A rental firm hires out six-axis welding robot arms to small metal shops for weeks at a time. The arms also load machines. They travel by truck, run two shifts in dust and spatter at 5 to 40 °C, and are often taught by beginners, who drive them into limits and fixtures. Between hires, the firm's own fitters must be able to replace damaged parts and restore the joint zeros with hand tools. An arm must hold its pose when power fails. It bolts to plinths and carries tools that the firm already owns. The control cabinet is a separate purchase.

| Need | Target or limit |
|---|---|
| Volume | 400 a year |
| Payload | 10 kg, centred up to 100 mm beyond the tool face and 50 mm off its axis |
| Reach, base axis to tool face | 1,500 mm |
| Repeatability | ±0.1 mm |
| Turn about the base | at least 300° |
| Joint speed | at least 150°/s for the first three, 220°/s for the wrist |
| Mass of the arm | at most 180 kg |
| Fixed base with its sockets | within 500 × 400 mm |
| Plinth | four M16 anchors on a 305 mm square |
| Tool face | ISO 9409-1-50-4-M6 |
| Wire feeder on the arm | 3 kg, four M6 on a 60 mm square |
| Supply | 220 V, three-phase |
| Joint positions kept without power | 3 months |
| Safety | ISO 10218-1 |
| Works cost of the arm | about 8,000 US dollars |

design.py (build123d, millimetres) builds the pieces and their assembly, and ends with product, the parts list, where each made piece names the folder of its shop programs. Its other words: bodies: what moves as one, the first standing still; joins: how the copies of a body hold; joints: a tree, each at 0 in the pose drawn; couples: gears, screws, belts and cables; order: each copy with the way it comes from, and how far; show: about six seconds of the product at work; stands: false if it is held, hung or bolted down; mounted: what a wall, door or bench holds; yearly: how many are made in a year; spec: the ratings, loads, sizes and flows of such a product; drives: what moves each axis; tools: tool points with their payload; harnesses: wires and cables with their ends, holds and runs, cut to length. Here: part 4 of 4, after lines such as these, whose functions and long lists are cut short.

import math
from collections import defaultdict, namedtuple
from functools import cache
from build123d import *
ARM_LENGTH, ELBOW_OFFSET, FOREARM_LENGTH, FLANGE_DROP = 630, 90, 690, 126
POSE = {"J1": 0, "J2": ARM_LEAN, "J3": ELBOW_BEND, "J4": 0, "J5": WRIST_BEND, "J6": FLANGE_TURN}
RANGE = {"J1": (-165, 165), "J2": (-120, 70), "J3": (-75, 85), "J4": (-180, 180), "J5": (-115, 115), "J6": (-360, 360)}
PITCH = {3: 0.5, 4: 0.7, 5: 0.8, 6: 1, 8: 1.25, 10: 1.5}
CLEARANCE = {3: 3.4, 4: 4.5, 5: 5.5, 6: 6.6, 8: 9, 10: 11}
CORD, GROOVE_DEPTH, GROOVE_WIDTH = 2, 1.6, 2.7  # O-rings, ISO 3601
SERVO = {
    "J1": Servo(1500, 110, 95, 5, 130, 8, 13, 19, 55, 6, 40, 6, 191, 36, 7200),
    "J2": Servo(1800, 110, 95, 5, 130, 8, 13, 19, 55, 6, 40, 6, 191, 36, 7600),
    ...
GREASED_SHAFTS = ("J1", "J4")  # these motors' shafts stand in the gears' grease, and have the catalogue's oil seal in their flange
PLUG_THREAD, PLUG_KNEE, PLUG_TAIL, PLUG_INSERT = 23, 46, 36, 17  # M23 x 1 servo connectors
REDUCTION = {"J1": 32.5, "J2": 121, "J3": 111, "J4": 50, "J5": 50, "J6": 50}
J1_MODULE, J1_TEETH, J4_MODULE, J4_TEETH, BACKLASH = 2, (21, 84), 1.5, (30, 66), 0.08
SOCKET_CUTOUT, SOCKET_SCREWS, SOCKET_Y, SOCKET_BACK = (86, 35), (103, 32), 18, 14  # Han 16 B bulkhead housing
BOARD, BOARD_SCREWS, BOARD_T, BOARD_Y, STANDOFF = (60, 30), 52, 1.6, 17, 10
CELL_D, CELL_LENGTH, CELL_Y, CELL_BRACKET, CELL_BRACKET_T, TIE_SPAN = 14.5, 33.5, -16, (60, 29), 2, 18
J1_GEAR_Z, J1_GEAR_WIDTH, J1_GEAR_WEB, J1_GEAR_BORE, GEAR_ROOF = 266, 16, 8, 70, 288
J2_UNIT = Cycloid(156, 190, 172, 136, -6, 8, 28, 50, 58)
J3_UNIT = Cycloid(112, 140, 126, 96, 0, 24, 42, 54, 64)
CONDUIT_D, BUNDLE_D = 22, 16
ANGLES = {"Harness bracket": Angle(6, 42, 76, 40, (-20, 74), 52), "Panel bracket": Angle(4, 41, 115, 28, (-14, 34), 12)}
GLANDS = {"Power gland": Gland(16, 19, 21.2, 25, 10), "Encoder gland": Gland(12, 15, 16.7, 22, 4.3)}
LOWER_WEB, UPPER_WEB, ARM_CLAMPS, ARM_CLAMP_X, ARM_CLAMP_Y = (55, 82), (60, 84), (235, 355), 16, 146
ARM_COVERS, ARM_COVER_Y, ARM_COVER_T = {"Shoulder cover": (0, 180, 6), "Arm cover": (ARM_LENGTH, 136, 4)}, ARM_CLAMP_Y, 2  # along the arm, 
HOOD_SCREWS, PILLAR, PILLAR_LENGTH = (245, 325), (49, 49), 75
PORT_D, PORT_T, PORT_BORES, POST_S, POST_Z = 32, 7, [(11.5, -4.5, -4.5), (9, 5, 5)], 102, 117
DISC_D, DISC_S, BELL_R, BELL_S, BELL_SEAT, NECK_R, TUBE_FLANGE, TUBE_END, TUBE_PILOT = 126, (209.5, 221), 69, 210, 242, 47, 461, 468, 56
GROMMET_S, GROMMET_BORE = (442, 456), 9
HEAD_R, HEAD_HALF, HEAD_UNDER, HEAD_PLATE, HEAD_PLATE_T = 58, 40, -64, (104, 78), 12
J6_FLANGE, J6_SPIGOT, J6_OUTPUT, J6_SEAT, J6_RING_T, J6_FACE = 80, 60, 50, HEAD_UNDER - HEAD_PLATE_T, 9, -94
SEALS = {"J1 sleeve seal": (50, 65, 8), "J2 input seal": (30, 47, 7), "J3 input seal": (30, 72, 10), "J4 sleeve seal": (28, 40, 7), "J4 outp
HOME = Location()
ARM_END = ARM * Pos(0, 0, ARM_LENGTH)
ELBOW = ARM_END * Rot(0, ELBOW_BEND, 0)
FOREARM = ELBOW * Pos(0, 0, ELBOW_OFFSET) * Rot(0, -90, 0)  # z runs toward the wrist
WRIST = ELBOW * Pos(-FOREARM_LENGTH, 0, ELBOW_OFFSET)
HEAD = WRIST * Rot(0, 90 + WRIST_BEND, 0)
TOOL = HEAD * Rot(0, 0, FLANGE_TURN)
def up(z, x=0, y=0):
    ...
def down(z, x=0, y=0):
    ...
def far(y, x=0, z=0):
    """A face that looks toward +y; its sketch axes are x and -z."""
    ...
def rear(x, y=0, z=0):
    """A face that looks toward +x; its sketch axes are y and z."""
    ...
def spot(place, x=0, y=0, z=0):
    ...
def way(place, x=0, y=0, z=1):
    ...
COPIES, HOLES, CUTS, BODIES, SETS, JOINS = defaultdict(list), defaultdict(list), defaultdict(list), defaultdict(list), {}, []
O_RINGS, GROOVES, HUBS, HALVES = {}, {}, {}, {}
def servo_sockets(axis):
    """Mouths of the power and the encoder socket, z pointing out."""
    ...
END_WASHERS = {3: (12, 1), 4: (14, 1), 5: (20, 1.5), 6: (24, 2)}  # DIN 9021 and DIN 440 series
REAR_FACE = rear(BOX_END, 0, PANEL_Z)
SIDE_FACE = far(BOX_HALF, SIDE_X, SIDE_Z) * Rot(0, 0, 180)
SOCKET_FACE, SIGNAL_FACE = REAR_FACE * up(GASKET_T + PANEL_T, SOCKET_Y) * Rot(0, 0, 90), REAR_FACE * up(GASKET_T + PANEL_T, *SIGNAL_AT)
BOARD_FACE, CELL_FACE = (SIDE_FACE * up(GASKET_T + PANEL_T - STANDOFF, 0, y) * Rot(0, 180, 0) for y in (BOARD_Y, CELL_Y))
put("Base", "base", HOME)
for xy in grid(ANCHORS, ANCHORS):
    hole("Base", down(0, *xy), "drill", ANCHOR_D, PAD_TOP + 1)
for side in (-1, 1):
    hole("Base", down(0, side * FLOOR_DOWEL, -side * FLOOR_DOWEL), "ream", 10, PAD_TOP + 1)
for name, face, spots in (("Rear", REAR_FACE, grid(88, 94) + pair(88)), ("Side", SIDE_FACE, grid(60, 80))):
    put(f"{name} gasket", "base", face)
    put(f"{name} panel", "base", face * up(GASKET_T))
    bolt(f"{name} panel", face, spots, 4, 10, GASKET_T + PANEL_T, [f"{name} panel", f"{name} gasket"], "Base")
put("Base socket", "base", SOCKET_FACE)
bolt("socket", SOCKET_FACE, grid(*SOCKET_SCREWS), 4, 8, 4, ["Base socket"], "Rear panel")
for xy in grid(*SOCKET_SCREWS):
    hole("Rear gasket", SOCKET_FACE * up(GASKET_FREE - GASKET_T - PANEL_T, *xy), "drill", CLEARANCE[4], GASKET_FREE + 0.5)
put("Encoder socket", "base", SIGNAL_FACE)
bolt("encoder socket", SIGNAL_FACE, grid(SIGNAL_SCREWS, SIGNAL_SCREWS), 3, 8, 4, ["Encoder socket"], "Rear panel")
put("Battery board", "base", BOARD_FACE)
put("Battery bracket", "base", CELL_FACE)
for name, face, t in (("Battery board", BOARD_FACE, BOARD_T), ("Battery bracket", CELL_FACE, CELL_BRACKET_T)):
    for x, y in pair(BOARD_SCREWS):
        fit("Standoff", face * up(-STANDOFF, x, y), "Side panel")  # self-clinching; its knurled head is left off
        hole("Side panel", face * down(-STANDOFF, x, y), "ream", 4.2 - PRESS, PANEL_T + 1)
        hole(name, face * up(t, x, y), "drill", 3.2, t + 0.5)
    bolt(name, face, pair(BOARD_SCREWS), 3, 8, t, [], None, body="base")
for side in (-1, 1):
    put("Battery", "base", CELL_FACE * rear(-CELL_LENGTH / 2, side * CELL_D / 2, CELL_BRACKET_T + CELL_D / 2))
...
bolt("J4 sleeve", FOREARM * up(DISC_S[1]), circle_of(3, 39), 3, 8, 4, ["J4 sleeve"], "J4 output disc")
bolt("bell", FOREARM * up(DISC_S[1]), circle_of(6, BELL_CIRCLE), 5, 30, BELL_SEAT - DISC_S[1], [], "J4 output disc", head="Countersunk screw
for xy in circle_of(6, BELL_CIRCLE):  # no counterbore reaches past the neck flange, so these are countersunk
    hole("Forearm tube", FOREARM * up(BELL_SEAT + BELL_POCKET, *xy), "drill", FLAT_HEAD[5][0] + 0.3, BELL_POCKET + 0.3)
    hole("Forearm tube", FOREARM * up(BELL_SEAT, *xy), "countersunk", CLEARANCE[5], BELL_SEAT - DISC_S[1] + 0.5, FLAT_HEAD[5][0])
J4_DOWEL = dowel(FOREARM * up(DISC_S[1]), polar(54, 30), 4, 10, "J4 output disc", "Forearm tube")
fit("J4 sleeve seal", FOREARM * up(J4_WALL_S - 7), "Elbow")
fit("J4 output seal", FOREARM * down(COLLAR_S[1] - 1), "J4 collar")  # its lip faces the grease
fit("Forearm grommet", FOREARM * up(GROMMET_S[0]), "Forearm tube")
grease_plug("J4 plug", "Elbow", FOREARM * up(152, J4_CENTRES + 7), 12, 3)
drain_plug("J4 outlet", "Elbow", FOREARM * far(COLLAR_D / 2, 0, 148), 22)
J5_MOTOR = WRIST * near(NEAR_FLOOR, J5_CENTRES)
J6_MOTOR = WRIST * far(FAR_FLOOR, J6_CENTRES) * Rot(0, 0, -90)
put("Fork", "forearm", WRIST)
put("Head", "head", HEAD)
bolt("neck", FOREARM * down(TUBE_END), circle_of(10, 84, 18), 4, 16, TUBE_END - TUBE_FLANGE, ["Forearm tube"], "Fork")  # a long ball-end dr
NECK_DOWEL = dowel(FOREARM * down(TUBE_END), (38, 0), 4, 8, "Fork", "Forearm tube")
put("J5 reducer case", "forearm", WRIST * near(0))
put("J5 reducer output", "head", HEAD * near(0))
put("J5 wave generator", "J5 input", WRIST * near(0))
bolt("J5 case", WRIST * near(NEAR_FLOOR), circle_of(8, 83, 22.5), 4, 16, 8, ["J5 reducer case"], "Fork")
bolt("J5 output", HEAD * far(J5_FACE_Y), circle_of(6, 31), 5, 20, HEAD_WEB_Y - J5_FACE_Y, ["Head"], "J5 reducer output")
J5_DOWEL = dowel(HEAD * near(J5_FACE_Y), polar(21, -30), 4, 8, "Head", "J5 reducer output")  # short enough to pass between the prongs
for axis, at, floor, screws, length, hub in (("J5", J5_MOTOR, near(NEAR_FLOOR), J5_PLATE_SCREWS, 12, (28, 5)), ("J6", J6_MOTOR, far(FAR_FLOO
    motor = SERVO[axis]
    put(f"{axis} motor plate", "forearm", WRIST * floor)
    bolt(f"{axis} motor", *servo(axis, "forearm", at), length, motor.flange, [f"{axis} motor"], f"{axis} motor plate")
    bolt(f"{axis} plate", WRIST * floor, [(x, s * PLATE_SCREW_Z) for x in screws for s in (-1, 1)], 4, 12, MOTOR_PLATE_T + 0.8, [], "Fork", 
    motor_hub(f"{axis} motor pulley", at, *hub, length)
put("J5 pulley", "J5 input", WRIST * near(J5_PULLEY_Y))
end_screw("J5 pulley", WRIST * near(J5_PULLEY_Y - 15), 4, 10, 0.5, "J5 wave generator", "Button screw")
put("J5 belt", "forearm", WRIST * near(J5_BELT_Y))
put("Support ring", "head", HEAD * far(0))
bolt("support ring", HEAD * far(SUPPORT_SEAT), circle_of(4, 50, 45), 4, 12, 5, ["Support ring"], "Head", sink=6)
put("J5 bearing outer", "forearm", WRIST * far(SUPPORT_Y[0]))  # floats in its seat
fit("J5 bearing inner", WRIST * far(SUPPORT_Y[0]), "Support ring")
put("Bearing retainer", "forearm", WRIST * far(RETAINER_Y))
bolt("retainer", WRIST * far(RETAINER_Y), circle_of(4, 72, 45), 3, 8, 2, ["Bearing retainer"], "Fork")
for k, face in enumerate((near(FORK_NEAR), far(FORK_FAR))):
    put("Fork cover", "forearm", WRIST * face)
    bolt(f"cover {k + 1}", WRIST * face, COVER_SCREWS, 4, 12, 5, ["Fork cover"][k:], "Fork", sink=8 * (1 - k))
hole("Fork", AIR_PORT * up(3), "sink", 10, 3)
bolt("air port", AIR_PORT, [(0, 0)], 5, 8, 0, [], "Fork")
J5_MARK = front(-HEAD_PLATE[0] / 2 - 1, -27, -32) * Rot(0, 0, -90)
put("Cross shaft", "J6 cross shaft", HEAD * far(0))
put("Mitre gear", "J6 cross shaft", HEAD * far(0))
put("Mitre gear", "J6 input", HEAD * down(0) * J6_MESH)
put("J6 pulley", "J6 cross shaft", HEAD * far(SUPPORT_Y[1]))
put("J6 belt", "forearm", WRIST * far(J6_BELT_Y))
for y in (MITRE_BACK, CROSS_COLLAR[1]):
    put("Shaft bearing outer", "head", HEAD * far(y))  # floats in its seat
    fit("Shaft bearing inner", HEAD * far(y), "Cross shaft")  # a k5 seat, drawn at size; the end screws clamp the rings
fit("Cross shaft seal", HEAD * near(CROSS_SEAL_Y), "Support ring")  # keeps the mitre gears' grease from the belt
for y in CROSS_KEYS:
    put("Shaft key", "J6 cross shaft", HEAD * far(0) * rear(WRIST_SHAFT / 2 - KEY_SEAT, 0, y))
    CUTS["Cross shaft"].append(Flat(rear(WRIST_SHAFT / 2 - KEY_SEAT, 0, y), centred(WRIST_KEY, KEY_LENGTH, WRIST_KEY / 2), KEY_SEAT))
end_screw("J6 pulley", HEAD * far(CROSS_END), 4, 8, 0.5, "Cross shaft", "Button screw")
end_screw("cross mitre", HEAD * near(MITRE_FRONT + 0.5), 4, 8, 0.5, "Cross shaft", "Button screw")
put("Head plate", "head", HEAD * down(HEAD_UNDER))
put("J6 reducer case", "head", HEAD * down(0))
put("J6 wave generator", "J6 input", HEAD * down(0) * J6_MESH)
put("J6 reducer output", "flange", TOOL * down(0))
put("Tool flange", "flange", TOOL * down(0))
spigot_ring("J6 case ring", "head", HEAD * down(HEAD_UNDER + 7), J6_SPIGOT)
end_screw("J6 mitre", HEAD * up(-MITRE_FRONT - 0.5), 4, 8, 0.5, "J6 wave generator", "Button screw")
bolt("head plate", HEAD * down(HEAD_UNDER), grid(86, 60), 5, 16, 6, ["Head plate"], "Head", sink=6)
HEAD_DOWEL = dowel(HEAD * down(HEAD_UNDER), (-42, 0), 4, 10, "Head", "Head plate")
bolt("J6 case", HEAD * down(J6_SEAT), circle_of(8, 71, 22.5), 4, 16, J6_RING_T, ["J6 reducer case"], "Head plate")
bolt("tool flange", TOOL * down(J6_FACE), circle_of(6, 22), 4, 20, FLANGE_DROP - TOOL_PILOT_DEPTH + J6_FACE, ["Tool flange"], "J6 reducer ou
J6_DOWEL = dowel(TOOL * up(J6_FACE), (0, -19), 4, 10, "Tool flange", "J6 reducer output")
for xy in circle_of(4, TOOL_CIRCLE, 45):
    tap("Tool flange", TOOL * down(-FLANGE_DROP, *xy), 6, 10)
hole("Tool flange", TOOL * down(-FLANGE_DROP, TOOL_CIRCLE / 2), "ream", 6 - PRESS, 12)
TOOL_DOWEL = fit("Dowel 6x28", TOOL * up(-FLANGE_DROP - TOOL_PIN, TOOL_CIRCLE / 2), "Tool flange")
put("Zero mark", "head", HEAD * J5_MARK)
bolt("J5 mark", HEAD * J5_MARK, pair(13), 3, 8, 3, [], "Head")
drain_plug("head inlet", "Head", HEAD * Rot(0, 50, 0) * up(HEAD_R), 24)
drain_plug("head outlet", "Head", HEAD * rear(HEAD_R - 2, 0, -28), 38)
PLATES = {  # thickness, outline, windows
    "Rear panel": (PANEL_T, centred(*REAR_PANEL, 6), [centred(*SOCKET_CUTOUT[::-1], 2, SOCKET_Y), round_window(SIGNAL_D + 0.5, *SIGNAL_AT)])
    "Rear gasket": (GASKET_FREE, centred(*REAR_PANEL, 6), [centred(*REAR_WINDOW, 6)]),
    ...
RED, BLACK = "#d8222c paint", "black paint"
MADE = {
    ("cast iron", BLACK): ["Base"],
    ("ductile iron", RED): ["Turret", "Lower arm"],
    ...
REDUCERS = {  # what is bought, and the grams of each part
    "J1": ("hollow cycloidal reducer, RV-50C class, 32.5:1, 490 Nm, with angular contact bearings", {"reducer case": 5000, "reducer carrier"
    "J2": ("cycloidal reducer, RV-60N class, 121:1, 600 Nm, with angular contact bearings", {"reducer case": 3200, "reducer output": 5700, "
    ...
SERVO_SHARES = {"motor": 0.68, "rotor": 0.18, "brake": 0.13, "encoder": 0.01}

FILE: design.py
BOUGHT = {  # what is bought, finish, material, grams
    "Base socket": ("heavy-duty connector Han-Modular 16 B, bulkhead housing with 6 crimp contacts 40 A 690 V, 20 of 16 A 500 V, 8 of 10 A and leading earths", "grey paint", "aluminium", 300),
    "Encoder socket": ("circular flange socket M27, screened, 32 crimp contacts 5 A 150 V", "zinc steel", "zinc", 60),
    "Power plug": ("servo power elbow plug M23, 5 pins and leading earth, 28 A 630 V, with conduit adapter", "#4a4f2e paint", "aluminium", 100),
    "Encoder plug": ("servo signal elbow plug M23, screened, 9 pins, 7 A 150 V", "#4a4f2e paint", "aluminium", 90),

    "Battery": ("lithium primary cell ER14335 3.6 V with leads", "#1a6fc0 plastic", "steel", 13),
    "Battery tie": ("cable tie 3.6 x 140", "white plastic", "PA6", 1),
    "Harness clamp": (f"clamp half DIN 3015-1, group 2, {BUNDLE_D} mm", "black plastic", "PP", 13),
    "Conduit clamp": (f"clamp half DIN 3015-1, group 3, {CONDUIT_D} mm", "black plastic", "PP", 16),
    "Conduit gland": ("flanged conduit gland", "black plastic", "PA6", 18),
    "Forearm grommet": ("split cable grommet 56", "black rubber", "rubber NBR", 38),
    "Elbow grommet": ("split cable grommet 32", "black rubber", "rubber NBR", 6),
    "Pillar": ("hexagon spacer M5 x 75, male and female", "zinc steel", "steel", 30),
    "Grease plug": ("screw plug DIN 908 M10x1 with captive sealing ring", "zinc steel", "steel", 6),
    "Drain plug": ("taper screw plug DIN 906 M10x1", "brass", "brass", 4.5),
    "Shaft key": ("parallel key DIN 6885 A 3x3x10", "steel", "steel", 0.66),
    "Mitre gear": ("stock mitre gear, module 1.5, 20 teeth, hardened, keyed bore 10", "steel", "steel", 35),
    "J5 belt": ("toothed belt HTD 435-5M-9", "black rubber", "rubber CR", 15),
    "J6 belt": ("toothed belt HTD 310-5M-9", "black rubber", "rubber CR", 11),
    "J1 bearing outer": ("ball bearing 6812 C3", "steel", "steel", 70), "J1 bearing inner": ("ball bearing 6812 C3", "steel", "steel", 35),
    "J5 bearing outer": ("ball bearing 6908-2RS C3", "steel", "steel", 75), "J5 bearing inner": ("ball bearing 6908-2RS C3", "steel", "steel", 35),
    "Shaft bearing outer": ("ball bearing 6000-2RS C3", "steel", "steel", 13), "Shaft bearing inner": ("ball bearing 6000-2RS C3", "steel", "steel", 6),
    **{name: ("shaft lip seal {}x{}x{} FKM".format(*size), "brown rubber", "rubber FKM", size[1] // 4) for name, size in SEALS.items()},
    **{f"End washer M{d}": (f"large washer {CLEARANCE[d]} x {size[0]} x {size[1]}", "zinc steel", "steel", round((size[0] ** 2 - CLEARANCE[d] ** 2) * size[1] / 162, 1)) for d, size in END_WASHERS.items()},
    **{f"{axis} {part}": (name, "brass" if (axis, part) == ("J1", "reducer case") else "steel", "steel", grams) for axis, (name, parts) in REDUCERS.items() for part, grams in parts.items()},
    **{f"{axis} {part}": (f"AC servo motor {m.frame} mm, 220 V {m.watts} W, 3000 rpm rated and 5000 at most, with 24 V brake and 17-bit absolute encoder" + ", oil seal on the shaft" * (axis in GREASED_SHAFTS),
                          {"motor": BLACK, "encoder": "green plastic"}.get(part, "steel"), "steel", round(m.grams * share))
       for axis, m in SERVO.items() for part, share in SERVO_SHARES.items()},
}
# Socket screws are class 12.9 (button and countersunk heads 10.9), zinc-flake coated, and go in with a thread locker that also seals.
# Hood, lids, covers, junction box and support ring are bedded in liquid gasket, which isn't drawn
STANDARD = {"Screw": "ISO4762", "Button screw": "ISO7380", "Countersunk screw": "ISO10642", "Set screw": "ISO4026", "Washer": "ISO7089", "Dowel": "ISO2338"}
LISTED = {"Standoff": f"STANDOFF M3x{STANDOFF}", **{name: f"GLAND M{g.thread}" for name, g in GLANDS.items()},
          **{name: f"ORING {bore:g}x{CORD}" for name, bore in O_RINGS.items()}}


def thread(at, d, pitch, length, male=False):
    return {"male": male, "d": d, "pitch": pitch, "from": spot(at), "to": spot(at, z=length)}


OWN_THREADS = {"Grease plug": [thread(HOME, 10, 1, -6, True)], "Drain plug": [thread(HOME, 10, 1, -8, True)], "Pillar": [thread(HOME, 5, PITCH[5], -8, True)],
               **{plug: [thread(HOME, PLUG_THREAD, 1, 10)] for plug in ("Power plug", "Encoder plug")},
               **{f"{axis} motor": [thread(socket, PLUG_THREAD, 1, 10, True) for socket in servo_sockets(axis)] for axis in ("J1", "J2")}}


def entry(piece):
    family, _, size = piece.rpartition(" ")
    if piece in LISTED or family in STANDARD:
        finish = "zinc steel" if "crew" in family else "blackened steel" if piece + "-1" == TOOL_DOWEL else None
        return {"bought": LISTED.get(piece) or f"{STANDARD[family]} {size}", **({"finish": finish} if finish else {})}
    threads = [thread(h.at, h.d, h.pitch, -min(h.thread, THIN.get(piece, h.thread))) for h in HOLES[piece] if h.kind == "tap"] + OWN_THREADS.get(piece, [])
    extra = {"threads": threads} if threads else {}
    if piece in BOUGHT:
        return dict(zip(("bought", "finish", "material", "grams"), BOUGHT[piece]), **extra)
    material, finish = next(kind for kind, pieces in MADE.items() if piece in pieces)
    return {"folder": piece.lower().replace(" ", "_"), "material": material, "finish": finish, **extra}


THIN = {**{piece: a.t for piece, a in ANGLES.items()}, "J4 output disc": DISC_S[1] - DISC_S[0], **{piece: plate[0] for piece, plate in PLATES.items()}}


# ---- Order of assembly ------------------------------------------------------------------------
def bring(names, at, travel):
    """One step: the copies come in along z of at, from its other side if travel is negative."""
    full = [n if n[0] == "@" or n.rpartition("-")[2].isdigit() else n + "-1" for n in names.split(", ")]
    return [{"put": full, "from": way(at) * math.copysign(1, travel), "travel": abs(travel)}]


def fasten(*sets):
    return [{"put": members, "from": SETS[name][2], "travel": SETS[name][3]} for name in sets for members in SETS[name][:2] if members]


def group(name, first, *then):
    return [{"group": name, "steps": [{"put": bring(first, HOME, 1)[0]["put"]}, *sum(then, [])]}]


def whole_servo(axis):
    return ", ".join(f"{axis} {part}" for part in SERVO_SHARES)


def whole_reducer(axis):
    return ", ".join(f"{axis} {part}" for part in REDUCERS[axis][1] if part != "input gear")


def fit_hub(piece, at, travel):
    return bring(piece, at, travel) + fasten(piece, f"{piece} 0", f"{piece} 90")


def open_clamp(name):
    return bring(*HALVES[name][0], 15)


def close_clamp(name):
    return bring(*HALVES[name][1], 15) + fasten(name)


def wrist_motor(axis, at):
    return group(f"{axis} drive", whole_servo(axis), bring(f"{axis} motor plate", at, 40), fasten(f"{axis} motor"), fit_hub(f"{axis} motor pulley", at, 30))


ACROSS = far(0)
ORDER = sum([
    group("J1 reducer", whole_reducer("J1"), bring(J1_DOWEL, HOME, -20), bring("J1 case ring", HOME, 80), bring("J1 centre gear", HOME, 40), fasten("J1 gear"),
          bring("J1 bearing outer, J1 bearing inner", HOME, 20)),
    group("J1 stop", "J1 stop", bring("Buffer-1", ACROSS, -10), bring("Buffer-2", ACROSS, 10), fasten("J1 near buffer", "J1 far buffer")),
    group("turret", "Turret", bring("J1 sleeve seal", HOME, -95), bring(", ".join(STOP_DOWELS), HOME, -20), bring("@J1 reducer", HOME, -90), fasten("J1 case"),
          bring("@J1 stop", HOME, -70), fasten("J1 stop")),
    group("J1 sleeve", "J1 sleeve", bring("J1 sleeve ring", HOME, 170)),
    group("pedestal", "Base", bring("Passage ring-1", HOME, 20), fasten("J1 outlet"), bring("@turret", HOME, 70), fasten("J1 carrier"), bring("@J1 sleeve", HOME, -350), fasten("J1 sleeve"), bring("Base cover", HOME, -70), fasten("base cover")),
    [{"put": ["@pedestal"]}],
    bring("Harness bracket", HOME, 20), fasten("harness bracket"),
    group("J1 drive", whole_servo("J1"), fit_hub("J1 pinion", J1_MOTOR, 60)), bring("J1 motor ring", HOME, 15), bring("@J1 drive", HOME, 100), fasten("J1 motor", "J1 plug"),
    *(bring(f"Shoulder buffer-{k + 1}", at, 10) for k, at in enumerate(COPIES["Shoulder buffer"])), fasten(*(f"J2 buffer {side}" for side in J2_STOPS)),
    group("J2 reducer", whole_reducer("J2"), bring("J2 case ring", J2, -20), bring(J2_DOWEL, J2, 20)), bring("@J2 reducer", J2, 80), fasten("J2 case"),
    group("J2 adapter", "J2 motor adapter", bring("J2 input seal", J2, 15), bring("J2 motor adapter ring", J2, 15)), bring("Passage ring-2", J2, -10), bring("@J2 adapter", J2, -70),
    group("J2 drive", whole_servo("J2"), bring("J2 input gear", J2, 60), fasten("J2 gear")), bring("@J2 drive", J2, -140), fasten("J2 motor", "J2 plug"),
    group("arm", "Lower arm", bring("Output ring-1, Output ring-2", J2, -30)), bring("@arm", J2, 170), fasten("J2 output", "J2 outlet"),
    group("J3 stop", "J3 stop", *(bring(f"Small buffer-{k + 1}", at, 10) for k, at in enumerate(COPIES["Small buffer"])), fasten("J3 front buffer", "J3 rear buffer")),
    bring("@J3 stop", J3, -30), fasten("J3 stop"),
    group("J3 reducer", whole_reducer("J3"), bring("J3 case ring", J3, -30), bring(J3_DOWEL, J3, 20)),
    group("J3 drive", whole_servo("J3"), bring("J3 input gear", J3, 40), fasten("J3 gear")),
    group("J4 drive", whole_servo("J4"), bring("J4 gasket", FOREARM, 35), fit_hub("J4 pinion", FOREARM, 35)),
    group("J4 reducer", whole_reducer("J4"), bring("J4 case ring", FOREARM, -55)),
    group("J4 disc", "J4 output disc", bring(J4_DOWEL, FOREARM, 15)),
    group("J4 sleeve", "J4 sleeve", bring("J4 sleeve ring", FOREARM, -110)),
    group("collar", "J4 collar", bring("J4 collar ring", FOREARM, -10), bring("@J4 reducer", FOREARM, 90), fasten("J4 case"), bring("J4 output seal", FOREARM, 20), bring("J4 gear", FOREARM, -20), fasten("J4 gear")),
    group("elbow", "Elbow", bring("J3 input seal", J3, 80), bring("@J3 reducer", J3, 70), fasten("J3 case"), bring("@J3 drive", J3, -160), fasten("J3 motor"),
          bring("J4 sleeve seal", FOREARM, 60), fasten("J3 outlet", "J4 plug", "J4 outlet"), bring("@collar", FOREARM, 60), fasten("collar"), bring("@J4 drive", FOREARM, -200), fasten("J4 motor"),
          bring("@J4 disc", FOREARM, 15), fasten("J4 output"), bring("@J4 sleeve", FOREARM, 130), fasten("J4 sleeve"),
          bring("Conduit gland-2", J3, 20), fasten("gland"), bring("Zero mark-1", J3, -20), fasten("J4 mark"), bring("Pillar-1", HOOD, 15), bring("Pillar-2", TIE_POST, 150)),
    bring("@elbow", J3, -60), fasten("J3 output", "J3 plug"), *(bring(name, J2, 10) + fasten(name) for name in ARM_COVERS),
    group("cross shaft", "Support ring", bring("Cross shaft seal", ACROSS, -25), bring("Shaft bearing outer-1, Shaft bearing inner-1", ACROSS, -15), bring("Cross shaft", ACROSS, 50),
          bring("Shaft bearing outer-2, Shaft bearing inner-2", ACROSS, 35), bring("Shaft key-1, Shaft key-2", HEAD * rear(0), 6), bring("Mitre gear-1", ACROSS, -20), fasten("cross mitre")),
    group("J6 reducer", whole_reducer("J6"), bring("Head plate", HEAD, 75), fasten("J6 case"), bring("J6 case ring", HEAD, 55), bring("Mitre gear-2", HEAD, 20), fasten("J6 mitre")),
    group("tool flange", "Tool flange", bring(J6_DOWEL, HEAD, 25), bring(TOOL_DOWEL, HEAD, -20)),
    wrist_motor("J5", J5_MOTOR), wrist_motor("J6", J6_MOTOR),
    group("head", "Head", bring(J5_DOWEL, ACROSS, -12), bring(HEAD_DOWEL, HEAD, -12), fasten("head inlet", "head outlet")),
    group("wrist", "Fork", bring("@head", HEAD, -140), bring(whole_reducer("J5"), ACROSS, -60), fasten("J5 case", "J5 output"), bring("@cross shaft", ACROSS, 75), fasten("support ring"),
          bring("J5 bearing outer, J5 bearing inner", ACROSS, 40), bring("Bearing retainer", ACROSS, 25), fasten("retainer"),
          bring("@J6 reducer", HEAD, -80), fasten("head plate"), bring("@tool flange", HEAD, -20), fasten("tool flange"),
          bring("Zero mark-2", HEAD * J5_MARK, 20), fasten("J5 mark", "air port"),
          bring("@J5 drive", ACROSS, -140), fasten("J5 plate"),
          bring("@J6 drive", ACROSS, 125), fasten("J6 plate"), bring("J6 belt", ACROSS, 25), bring("J6 pulley", ACROSS, 25), fasten("J6 pulley"), bring(NECK_DOWEL, FOREARM, -12)),
    bring("Forearm tube", FOREARM, 30), fasten("bell"), bring("Forearm grommet", FOREARM, 50), bring("@wrist", FOREARM, 20), *(bring(screw, FOREARM, -20) for screw in SETS["neck"][1]),
    bring("J5 belt", ACROSS, -25), bring("J5 pulley", ACROSS, -25), fasten("J5 pulley"),
    group("rear panel", "Rear panel", bring("Encoder socket", REAR_FACE, 25), fasten("encoder socket"), bring("Base socket", REAR_FACE, 40), fasten("socket"),
          bring("Panel bracket", REAR_FACE, -20), fasten("panel bracket"), open_clamp("base clamp"), close_clamp("base clamp")),

    bring("Rear gasket", REAR_FACE, 10), bring("@rear panel", REAR_FACE, 120), fasten("Rear panel", "earth"), open_clamp("top clamp"), close_clamp("top clamp"),
    group("junction box", "Junction box", *(bring(f"{piece}-{k + 1}", at, 12) for piece in GLANDS for k, at in enumerate(COPIES[piece])), bring("Conduit gland-1", TRUNK_OUTLET, 10), fasten("trunk gland")),
    bring("@junction box", HOME, 200), fasten("junction box"),
    *(open_clamp(name) + close_clamp(name) for name in ("side clamp", "low clamp", "high clamp")), bring("Elbow grommet", HOOD, 30),
    *(bring(f"{plug}-{k + 1}", at, 18) for plug in ("Power plug", "Encoder plug") for k, at in enumerate(COPIES[plug])), bring("Junction lid", HOME, 20), fasten("junction lid"),
    group("batteries", "Battery bracket", bring("Battery-1", CELL_FACE, 20), bring("Battery-2", CELL_FACE, 20), [{"put": ["Battery tie-1", "Battery tie-2"], "in_place": "tied"}]),
    group("side panel", "Side panel", bring("Standoff-1, Standoff-2, Standoff-3, Standoff-4", SIDE_FACE, 15), bring("Battery board", BOARD_FACE, 10), fasten("Battery board"),
          bring("@batteries", CELL_FACE, 20), fasten("Battery bracket")),
    bring("Side gasket", SIDE_FACE, 10), bring("@side panel", SIDE_FACE, 40), fasten("Side panel"),
    bring("Fork cover-1", ACROSS, -20), fasten("cover 1"), bring("Fork cover-2", ACROSS, 20), fasten("cover 2"), bring("Rear lid", LID, 20), fasten("lid"),
    bring("Hose bracket", HOOD, 20), fasten("hose bracket"), bring("Hose guide", HOOD, 20), fasten("hose guide"),
    bring("Hood", HOOD, 110), fasten("hood top", *(f"hood {angle}" for angle in HOOD_SCREWS)),
], [])


# ---- Wiring -----------------------------------------------------------------------------------
# The cabinet holds the six amplifiers, the brake relays and the two-channel stop circuit, whose contactors cut the
# amplifiers' supply and drop the brakes. It reaches the arm by two cables. Through the base socket, six contacts an axis:
#   220 V three-phase, one amplifier an axis: U, V, W and PE, 0.9 to 7 A rated, three times that for seconds; J1 and J2 have the 40 A contacts
#   24 V, one relay an axis: brake + and -, 0.3 to 0.9 A
# Through the encoder socket, five contacts an axis, and on in one screened cable of three twisted pairs to each encoder:
#   5 V from each amplifier's encoder input, 0.1 A, its RS-485 pair and the screen
#   3.6 V from the battery board on the third pair, 0.1 mA an encoder: keeps the turns counted while the cabinet is off
# The arm harness ends at the J1 to J4 motors and at two plug pairs under the hood, from which the forearm harness goes on to the wrist.
# Where J1 and J4 twist them, the fine-stranded leads lie loose and greased, with no cover, so that each one twists by itself.
LEADS = {"J1": (16, 6, 0.9), "J2": (16, 7, 0.9), "J3": (18, 4, 0.4), "J4": (20, 2.6, 0.3), "J5": (22, 1.5, 0.3), "J6": (22, 0.9, 0.3)}  # AWG, motor and brake amps
ENCODER_CORES = {"5V+": ("red", 0.1), "5V-": ("black", 0.1), "SD+": ("blue", 0.05), "SD-": ("white", 0.05), "SCREEN": ("grey", 0), "BAT+": ("orange", 0.001), "BAT-": ("brown", 0.001)}
CONDUIT, LEAD_CONDUIT, WRIST_AXES = "conduit 16", "conduit 7", ("J5", "J6")
STRIP_AT, STRIP_ALONG = (192, -18, 72), (-0.7, 0.15, -0.7)
M23_POWER_PINS = (1, 2, 6, 3, 4, 5)  # U, V, W, PE, brake + and - in the M23 insert of 5 + PE, whose contact 3 is the leading earth and joins the shell


def motor_wires(axis, start, first, end, last=0):
    """Phases, earth and brake pair of one motor; first and last: the pins before theirs at the two ends."""
    gauge, amps, brake_amps = LEADS[axis]
    cores = [(f"{axis}_U", gauge, "red", amps), (f"{axis}_V", gauge, "white", amps), (f"{axis}_W", gauge, "black", amps), ("PE", gauge, "green-yellow", 0),
             (f"{axis}_BRAKE+", 24, "yellow", brake_amps), (f"{axis}_BRAKE-", 24, "blue", brake_amps)]
    pins = M23_POWER_PINS if SERVO[axis].frame == 110 else range(1, len(cores) + 1)
    return [[net, f"{start}.{first + k}", f"{end}.{last + pin}", f"AWG{size} PTFE flex 600 V {colour}", load] for k, (pin, (net, size, colour, load)) in enumerate(zip(pins, cores), 1)]


def encoder_net(axis, core):
    return core if core.startswith("BAT") else f"{axis}_{core}"


def encoder_cable(axis, start, first, end, last=0):
    return {"kind": "6x0.08 screened twisted-pair robot cable", "d": GLANDS["Encoder gland"].bore, "from": start, "to": end,
            "cores": [[encoder_net(axis, core), str(first + k), str(last + k), *rest] for k, (core, rest) in enumerate(ENCODER_CORES.items(), 1)]}


def encoder_tails(k, axis):
    """The cores of one encoder cable, from the end of its jacket to the encoder socket and the battery board."""
    pins = [f"signals.{5 * k + pin}" for pin in range(1, 6)] + [f"backup.{2 * k + pin}" for pin in (1, 2)]
    return [[encoder_net(axis, core), pin, f"strip.{7 * k + j}", f"AWG28 {colour}", amps] for j, (pin, (core, (colour, amps))) in enumerate(zip(pins, ENCODER_CORES.items()), 1)]


def motor_ends(axis, **words):
    ends = {}
    for side, (lead, socket) in enumerate(zip(("power", "encoder"), servo_sockets(axis))):
        if SERVO[axis].frame == 110:  # these plugs go on after their leads have passed the glands
            piece, k = f"{lead.title()} plug", list(SERVO).index(axis)
            at = COPIES[piece][k]
            plug = {"drawn": f"{piece}-{k + 1}", "by": ("M23 6", "M23 9")[side], "at": spot(at, PLUG_TAIL, 0, PLUG_KNEE), "out": way(at, 1, 0, 0), "amps": (28, 7)[side],
                    "fitted_in_place": True, "after": f"{piece}-{k + 1}"}
        else:  # the power plugs have high-current contacts
            at = COPIES[f"{axis} motor"][0] * socket
            plug = {"by": ("Mini-Fit 2x3", "Micro-Fit 2x4")[side], "at": spot(at), "out": way(at), "row": way(at, 1, 0, 0), "amps": (13, 5)[side]}
        ends[f"{axis} {lead}"] = {"on": f"{axis} motor-1", "keyed": "sleeves marked with the axis", **plug, **words}
    return ends


def panel_socket(piece, face, by, amps):
    return {"on": "Rear panel-1", "drawn": f"{piece}-1", "by": by, "at": spot(face, z=-SOCKET_BACK), "out": -way(face), "amps": amps}


def inline_pairs(other, side):
    return {name: {"by": by, "mates": f"{other}.{name}", "body": "elbow", "at": spot(ELBOW, *at), "out": way(ELBOW, side, 0, side), "row": way(ELBOW, 0, 1, 0)}
            for name, by, at in (("wrist power", "Micro-Fit 2x6", (-84, -160, 78)), ("wrist encoders", "DF11 2x7", (-68, -172, 64)))}


def clamped(name, at):
    cap = HALVES[name][1][0]
    return {"by": cap, "at": spot(at), "along": way(at, 0, 1, 0), "after": cap}


def gripped(copy, at, **words):
    return {"by": copy, "at": spot(at), "along": way(at), **words}


def run(start, length, end, frame=HOME, *points, cover=None):
    return {"via": [start, length, *(spot(frame, *p) for p in points), end], **({"cover": cover} if cover else {})}


ARM_ENDS = {"socket": panel_socket("Base socket", SOCKET_FACE, "heavy-duty 37", 16), "signals": panel_socket("Encoder socket", SIGNAL_FACE, "M23 32", 5),  # M23 is the kind nearest to M27
            "strip": {"by": "strip", "at": STRIP_AT, "along": STRIP_ALONG}, "backup": {"board": "Battery board-1", "ref": "J3"},
            "earth": {"on": "Base-1", "by": "ring M4", "at": spot(EARTH), "out": way(EARTH, -1, 0, 0), "row": way(EARTH)}, **inline_pairs("Forearm", -1)}
ARM_WIRES, ARM_CABLES = [["PE", "socket.37", "earth.1", "AWG16 PTFE green-yellow"]], []
FOREARM_ENDS, FOREARM_WIRES, FOREARM_CABLES = inline_pairs("Arm", 1), [], []
for k, axis in enumerate(LEADS):
    power, encoder, place = f"{axis} power", f"{axis} encoder", 0
    if axis in WRIST_AXES:
        place = WRIST_AXES.index(axis)
        FOREARM_ENDS |= motor_ends(axis, after="@wrist")
        FOREARM_WIRES += motor_wires(axis, "wrist power", 6 * place, power)
        FOREARM_CABLES.append(encoder_cable(axis, "wrist encoders", 7 * place, encoder))
        power, encoder = "wrist power", "wrist encoders"
    else:
        ARM_ENDS |= motor_ends(axis)
    ARM_WIRES += motor_wires(axis, "socket", 6 * k, power, 6 * place) + encoder_tails(k, axis)
    ARM_CABLES.append(encoder_cable(axis, "strip", 7 * k, encoder, 7 * place))
PORTS = [gripped("Elbow grommet-1", PORT_FACE * up(PORT_T / 2, x, y), after="Elbow grommet-1") for _, x, y in PORT_BORES]

HARNESSES = [{
    "name": "Arm", "after": "@rear panel", "ends": ARM_ENDS, "wires": ARM_WIRES, "cables": ARM_CABLES,
    "holds": {"base": clamped("base clamp", BASE_CLAMP), "top": clamped("top clamp", TOP_CLAMP), "side": clamped("side clamp", SIDE_CLAMP),
              "low": clamped("low clamp", LOW_CLAMP), "high": clamped("high clamp", HIGH_CLAMP),
              **{f"{lead} gland": gripped(f"{lead[3:].title()} gland-{lead[1]}", at * up(14), after="@junction box") for lead, at in OUTLETS.items()},
              "trunk": gripped("Conduit gland-1", TRUNK_OUTLET * up(13), after="@junction box"), "gland": gripped("Conduit gland-2", ELBOW * GLAND_FACE * up(13)), "port": PORTS[0]},
    "runs": [
        run("socket", 100, "base"), run("signals", 45, "strip"), run("strip", 65, "base"),
        run("backup", 125, "strip", HOME, (190, 25, 98), (207, -5, 95)),
        run("earth", 135, "socket", HOME, (155, -42, 80), (150, -10, 85), (190, 12, 75)),
        run("base", 500, "top", HOME, (60, -4, 42), (8, 0, 70), (0, 0, 140), (0, 0, 300)),
        run("top", 130, "J1 power gland", HOME, (20, -8, 438), (55, -22, 428)),
        run("top", 125, "J1 encoder gland", HOME, (20, -8, 447)),
        run("top", 70, "J2 power gland"), run("top", 87, "J2 encoder gland"),
        run("top", 130, "trunk", HOME, (20, 7, 440)),
        run("J1 power gland", 180, "J1 power", HOME, (140, -20, 400), (152, -32, 362), (152, -64, 358), cover=LEAD_CONDUIT),
        run("J1 encoder gland", 85, "J1 encoder", HOME, (128, -35, 462)),
        run("J2 power gland", 205, "J2 power", HOME, (-58, -70, 410), (-62, -92, 360), (-90, -110, 328), cover=LEAD_CONDUIT),
        run("J2 encoder gland", 250, "J2 encoder", HOME, (-62, -85, 440), (-72, -130, 385), (-98, -168, 350)),
        run("trunk", 430, "side", HOME, (165, 45, 420), (170, 115, 335), (90, 165, 272), cover=CONDUIT),
        run("side", 530, "low", HOME, (-100, 166, 325), (-175, 166, 375), (-180, 166, 460), (-100, 166, 550), cover=CONDUIT),
        run("low", ARM_CLAMPS[1] - ARM_CLAMPS[0], "high", cover=CONDUIT),
        run("high", 475, "gland", ARM_END, (30, 178, -150), (-8, 205, -25), (-85, 170, 45), cover=CONDUIT),
        run("gland", 120, "J4 power", ELBOW, (3, 10, 112), (3, -18, 125)),
        run("gland", 74, "J4 encoder", ELBOW, (1, 32, 120)),
        run("gland", 200, "port", ELBOW, (-8, 20, 100), (-36, -18, 88), (-76, -42, 78), cover="braid"),
        run("port", 155, "J3 power", ELBOW, (-70, -125, 70), (-20, -148, 58)),
        run("port", 155, "J3 encoder", ELBOW, (-80, -125, 62), (-58, -148, 15)),
        run("port", 100, "wrist power", ELBOW, (-98, -120, 68), (-102, -148, 60)),
        run("port", 125, "wrist encoders", ELBOW, (-90, -120, 56), (-91, -152, 41))]}, {
    "name": "Forearm", "after": "Forearm tube-1", "ends": FOREARM_ENDS, "wires": FOREARM_WIRES, "cables": FOREARM_CABLES,
    "holds": {"port": PORTS[1], "post": {"tie": "Pillar-2", "at": spot(TIE_POST, 0, -8.5, PILLAR_LENGTH - 6), "along": way(TIE_POST)},
              "neck": gripped("Forearm grommet-1", FOREARM * up(sum(GROMMET_S) / 2), after="Forearm grommet-1")},
    "runs": [
        run("wrist power", 95, "port", ELBOW, (-66, -148, 96), (-72, -118, 92)),
        run("wrist encoders", 125, "port", ELBOW, (-45, -152, 87), (-60, -120, 88)),
        run("port", 190, "post", ELBOW, (-62, -44, 92), (-15, -42, 100), (12, -22, 104), cover="braid"),
        run("post", 440, "neck", FOREARM, (2, 0, 110), (0, 0, 225), (-12, 0, 330)),
        run("neck", 95, "J5 power", WRIST, (208, 8, 6), (186, 28, 18)),
        run("neck", 95, "J5 encoder", WRIST, (208, 8, -6), (186, 28, -18)),
        run("neck", 170, "J6 power", WRIST, (208, -4, 8), (186, -6, 32), (160, -16, 38), (122, -30, 38), cover="braid"),
        run("neck", 205, "J6 encoder", WRIST, (208, 2, 8), (186, 2, 34), (150, -6, 44), (103, -26, 40))]},
    *({"name": f"Cell {cell}", "after": "@batteries",
       "ends": {"cell": {"on": f"Battery-{k + 1}", "by": "lead", "at": spot(at, z=k * CELL_LENGTH), "out": way(at) * (2 * k - 1)}, "plug": {"board": "Battery board-1", "ref": f"J{k + 1}", "keyed": "either cell suits either socket"}},
       "runs": [run("cell", 55, "plug", CELL_FACE, (56 * k - 28, 10, 24))],
       "wires": [[f"CELL_{cell}", "cell.1", "plug.1", "AWG26 red", 0.001], ["BAT-", "cell.2", "plug.2", "AWG26 black", 0.001]]}
      for k, (cell, at) in enumerate(zip("AB", COPIES["Battery"])))]


# ---- Motion -----------------------------------------------------------------------------------
def hinge(name, on, moves, at):
    travel = {"range": [end - POSE[name] for end in RANGE[name]]} if name in RANGE else {}
    return {"name": name, "type": "hinge", "on": on, "moves": moves, "at": spot(at), "axis": way(at), **travel}


def shaft(name, on, at):
    return hinge(name, on, name, at)


def couple(follows, drive, ratio, follower, driver, **words):
    return {"follows": follows, "drive": drive, "ratio": ratio, "between": [follower, driver], **words}


RATINGS = {"J1": (480, 1200, 190), "J2": (580, 1500, 173), "J3": (210, 610, 223), "J4": (51, 127, 250), "J5": (33, 73, 270), "J6": (13, 39, 336)}  # N m rated and peak, degrees a second

# Hard stops lie past the controller's ranges: J1 at 166.5 each way, J2 at -123 and 73, J3 at -76 and 86 degrees.
product = {
    "name": "Six-axis welding and handling robot, 10 kg, 1,500 mm",
    "yearly": 400,
    "pieces": {piece: entry(piece) for piece in COPIES},
    "bodies": dict(BODIES),
    "joins": JOINS,
    "joints": [
        hinge("J1", "base", "turret", up(202)), hinge("J2", "turret", "arm", J2 * up(J2_UNIT.top)), hinge("J3", "arm", "elbow", J3 * up(J3_UNIT.top)),
        hinge("J4", "elbow", "forearm", FOREARM * up(186)), hinge("J5", "forearm", "head", WRIST * far(-48)), hinge("J6", "head", "flange", HEAD * up(J6_SEAT)),
        shaft("J1 input", "turret", up(GEAR_ROOF)), shaft("J1 rotor", "turret", J1_MOTOR * down(0)), shaft("J2 rotor", "turret", J2_MOTOR), shaft("J3 rotor", "elbow", J3_MOTOR),
        shaft("J4 input", "elbow", FOREARM * up(165)), shaft("J4 rotor", "elbow", J4_MOTOR), shaft("J5 input", "forearm", WRIST * far(-61)), shaft("J5 rotor", "forearm", J5_MOTOR * down(0)),
        shaft("J6 input", "head", HEAD * up(-52)), shaft("J6 cross shaft", "head", HEAD * far(HEAD_HALF)), shaft("J6 rotor", "forearm", J6_MOTOR)],

    "couples": [
        couple("J1 input", "J1", -REDUCTION["J1"], "J1 reducer input-1", "J1 reducer carrier-1", unit=True),
        couple("J1 rotor", "J1 input", -J1_TEETH[1] / J1_TEETH[0], "J1 pinion-1", "J1 centre gear-1"),
        couple("J2 rotor", "J2", REDUCTION["J2"], "J2 input gear-1", "J2 reducer output-1", unit=True),
        couple("J3 rotor", "J3", -REDUCTION["J3"], "J3 input gear-1", "J3 reducer output-1", unit=True),
        couple("J4 input", "J4", -REDUCTION["J4"], "J4 wave generator-1", "J4 reducer output-1", unit=True),
        couple("J4 rotor", "J4 input", -J4_TEETH[1] / J4_TEETH[0], "J4 pinion-1", "J4 gear-1"),
        couple("J5 input", "J5", -REDUCTION["J5"], "J5 wave generator-1", "J5 reducer output-1", unit=True),
        {"follows": "J5 rotor", "drive": "J5 input", "between": ["J5 motor pulley-1", "J5 pulley-1"], "belt": "J5 belt-1"},
        couple("J6 input", "J6", -REDUCTION["J6"], "J6 wave generator-1", "J6 reducer output-1", unit=True),
        couple("J6 cross shaft", "J6 input", 1, "Mitre gear-1", "Mitre gear-2"),
        {"follows": "J6 rotor", "drive": "J6 cross shaft", "between": ["J6 motor pulley-1", "J6 pulley-1"], "belt": "J6 belt-1"}],
    "drives": [{"joint": axis, "by": [f"{axis} motor-1", f"{axis} rotor-1"], "rated": rated, "peak": peak, "speed": speed, "brake": True, **({"with": "J5"} if axis == "J6" else {})}
               for axis, (rated, peak, speed) in RATINGS.items()],
    "tools": [{"on": "Tool flange-1", "at": spot(TOOL, z=-FLANGE_DROP), "payload_kg": 10}],
    "harnesses": HARNESSES,
    "order": ORDER,
    "show": [
        {"move": {"J1": -35, "J2": -60, "J3": 55, "J4": 0, "J5": 5, "J6": 35}, "seconds": 1.3},
        {"move": {"J1": 35, "J2": -60, "J3": 55, "J4": 25, "J5": 15, "J6": -35}, "seconds": 1.8, "steady": True},
        {"move": {"J1": 70, "J2": -40, "J3": 85, "J4": -90, "J5": 100, "J6": 180}, "seconds": 1.4},
        {"move": {"J1": 0, "J2": 0, "J3": 0, "J4": 0, "J5": 0, "J6": 0}, "seconds": 1.5}],
    "stands": False,
    "mounted": ["Base-1"],
    "spec": {"grams": 150000, "volts": 220, "mates": [["Tool flange-1", "PCD 50"]], "loads": [{"on": "Tool flange-1", "newtons": 100, "way": [0, 0, -1]}]},
}
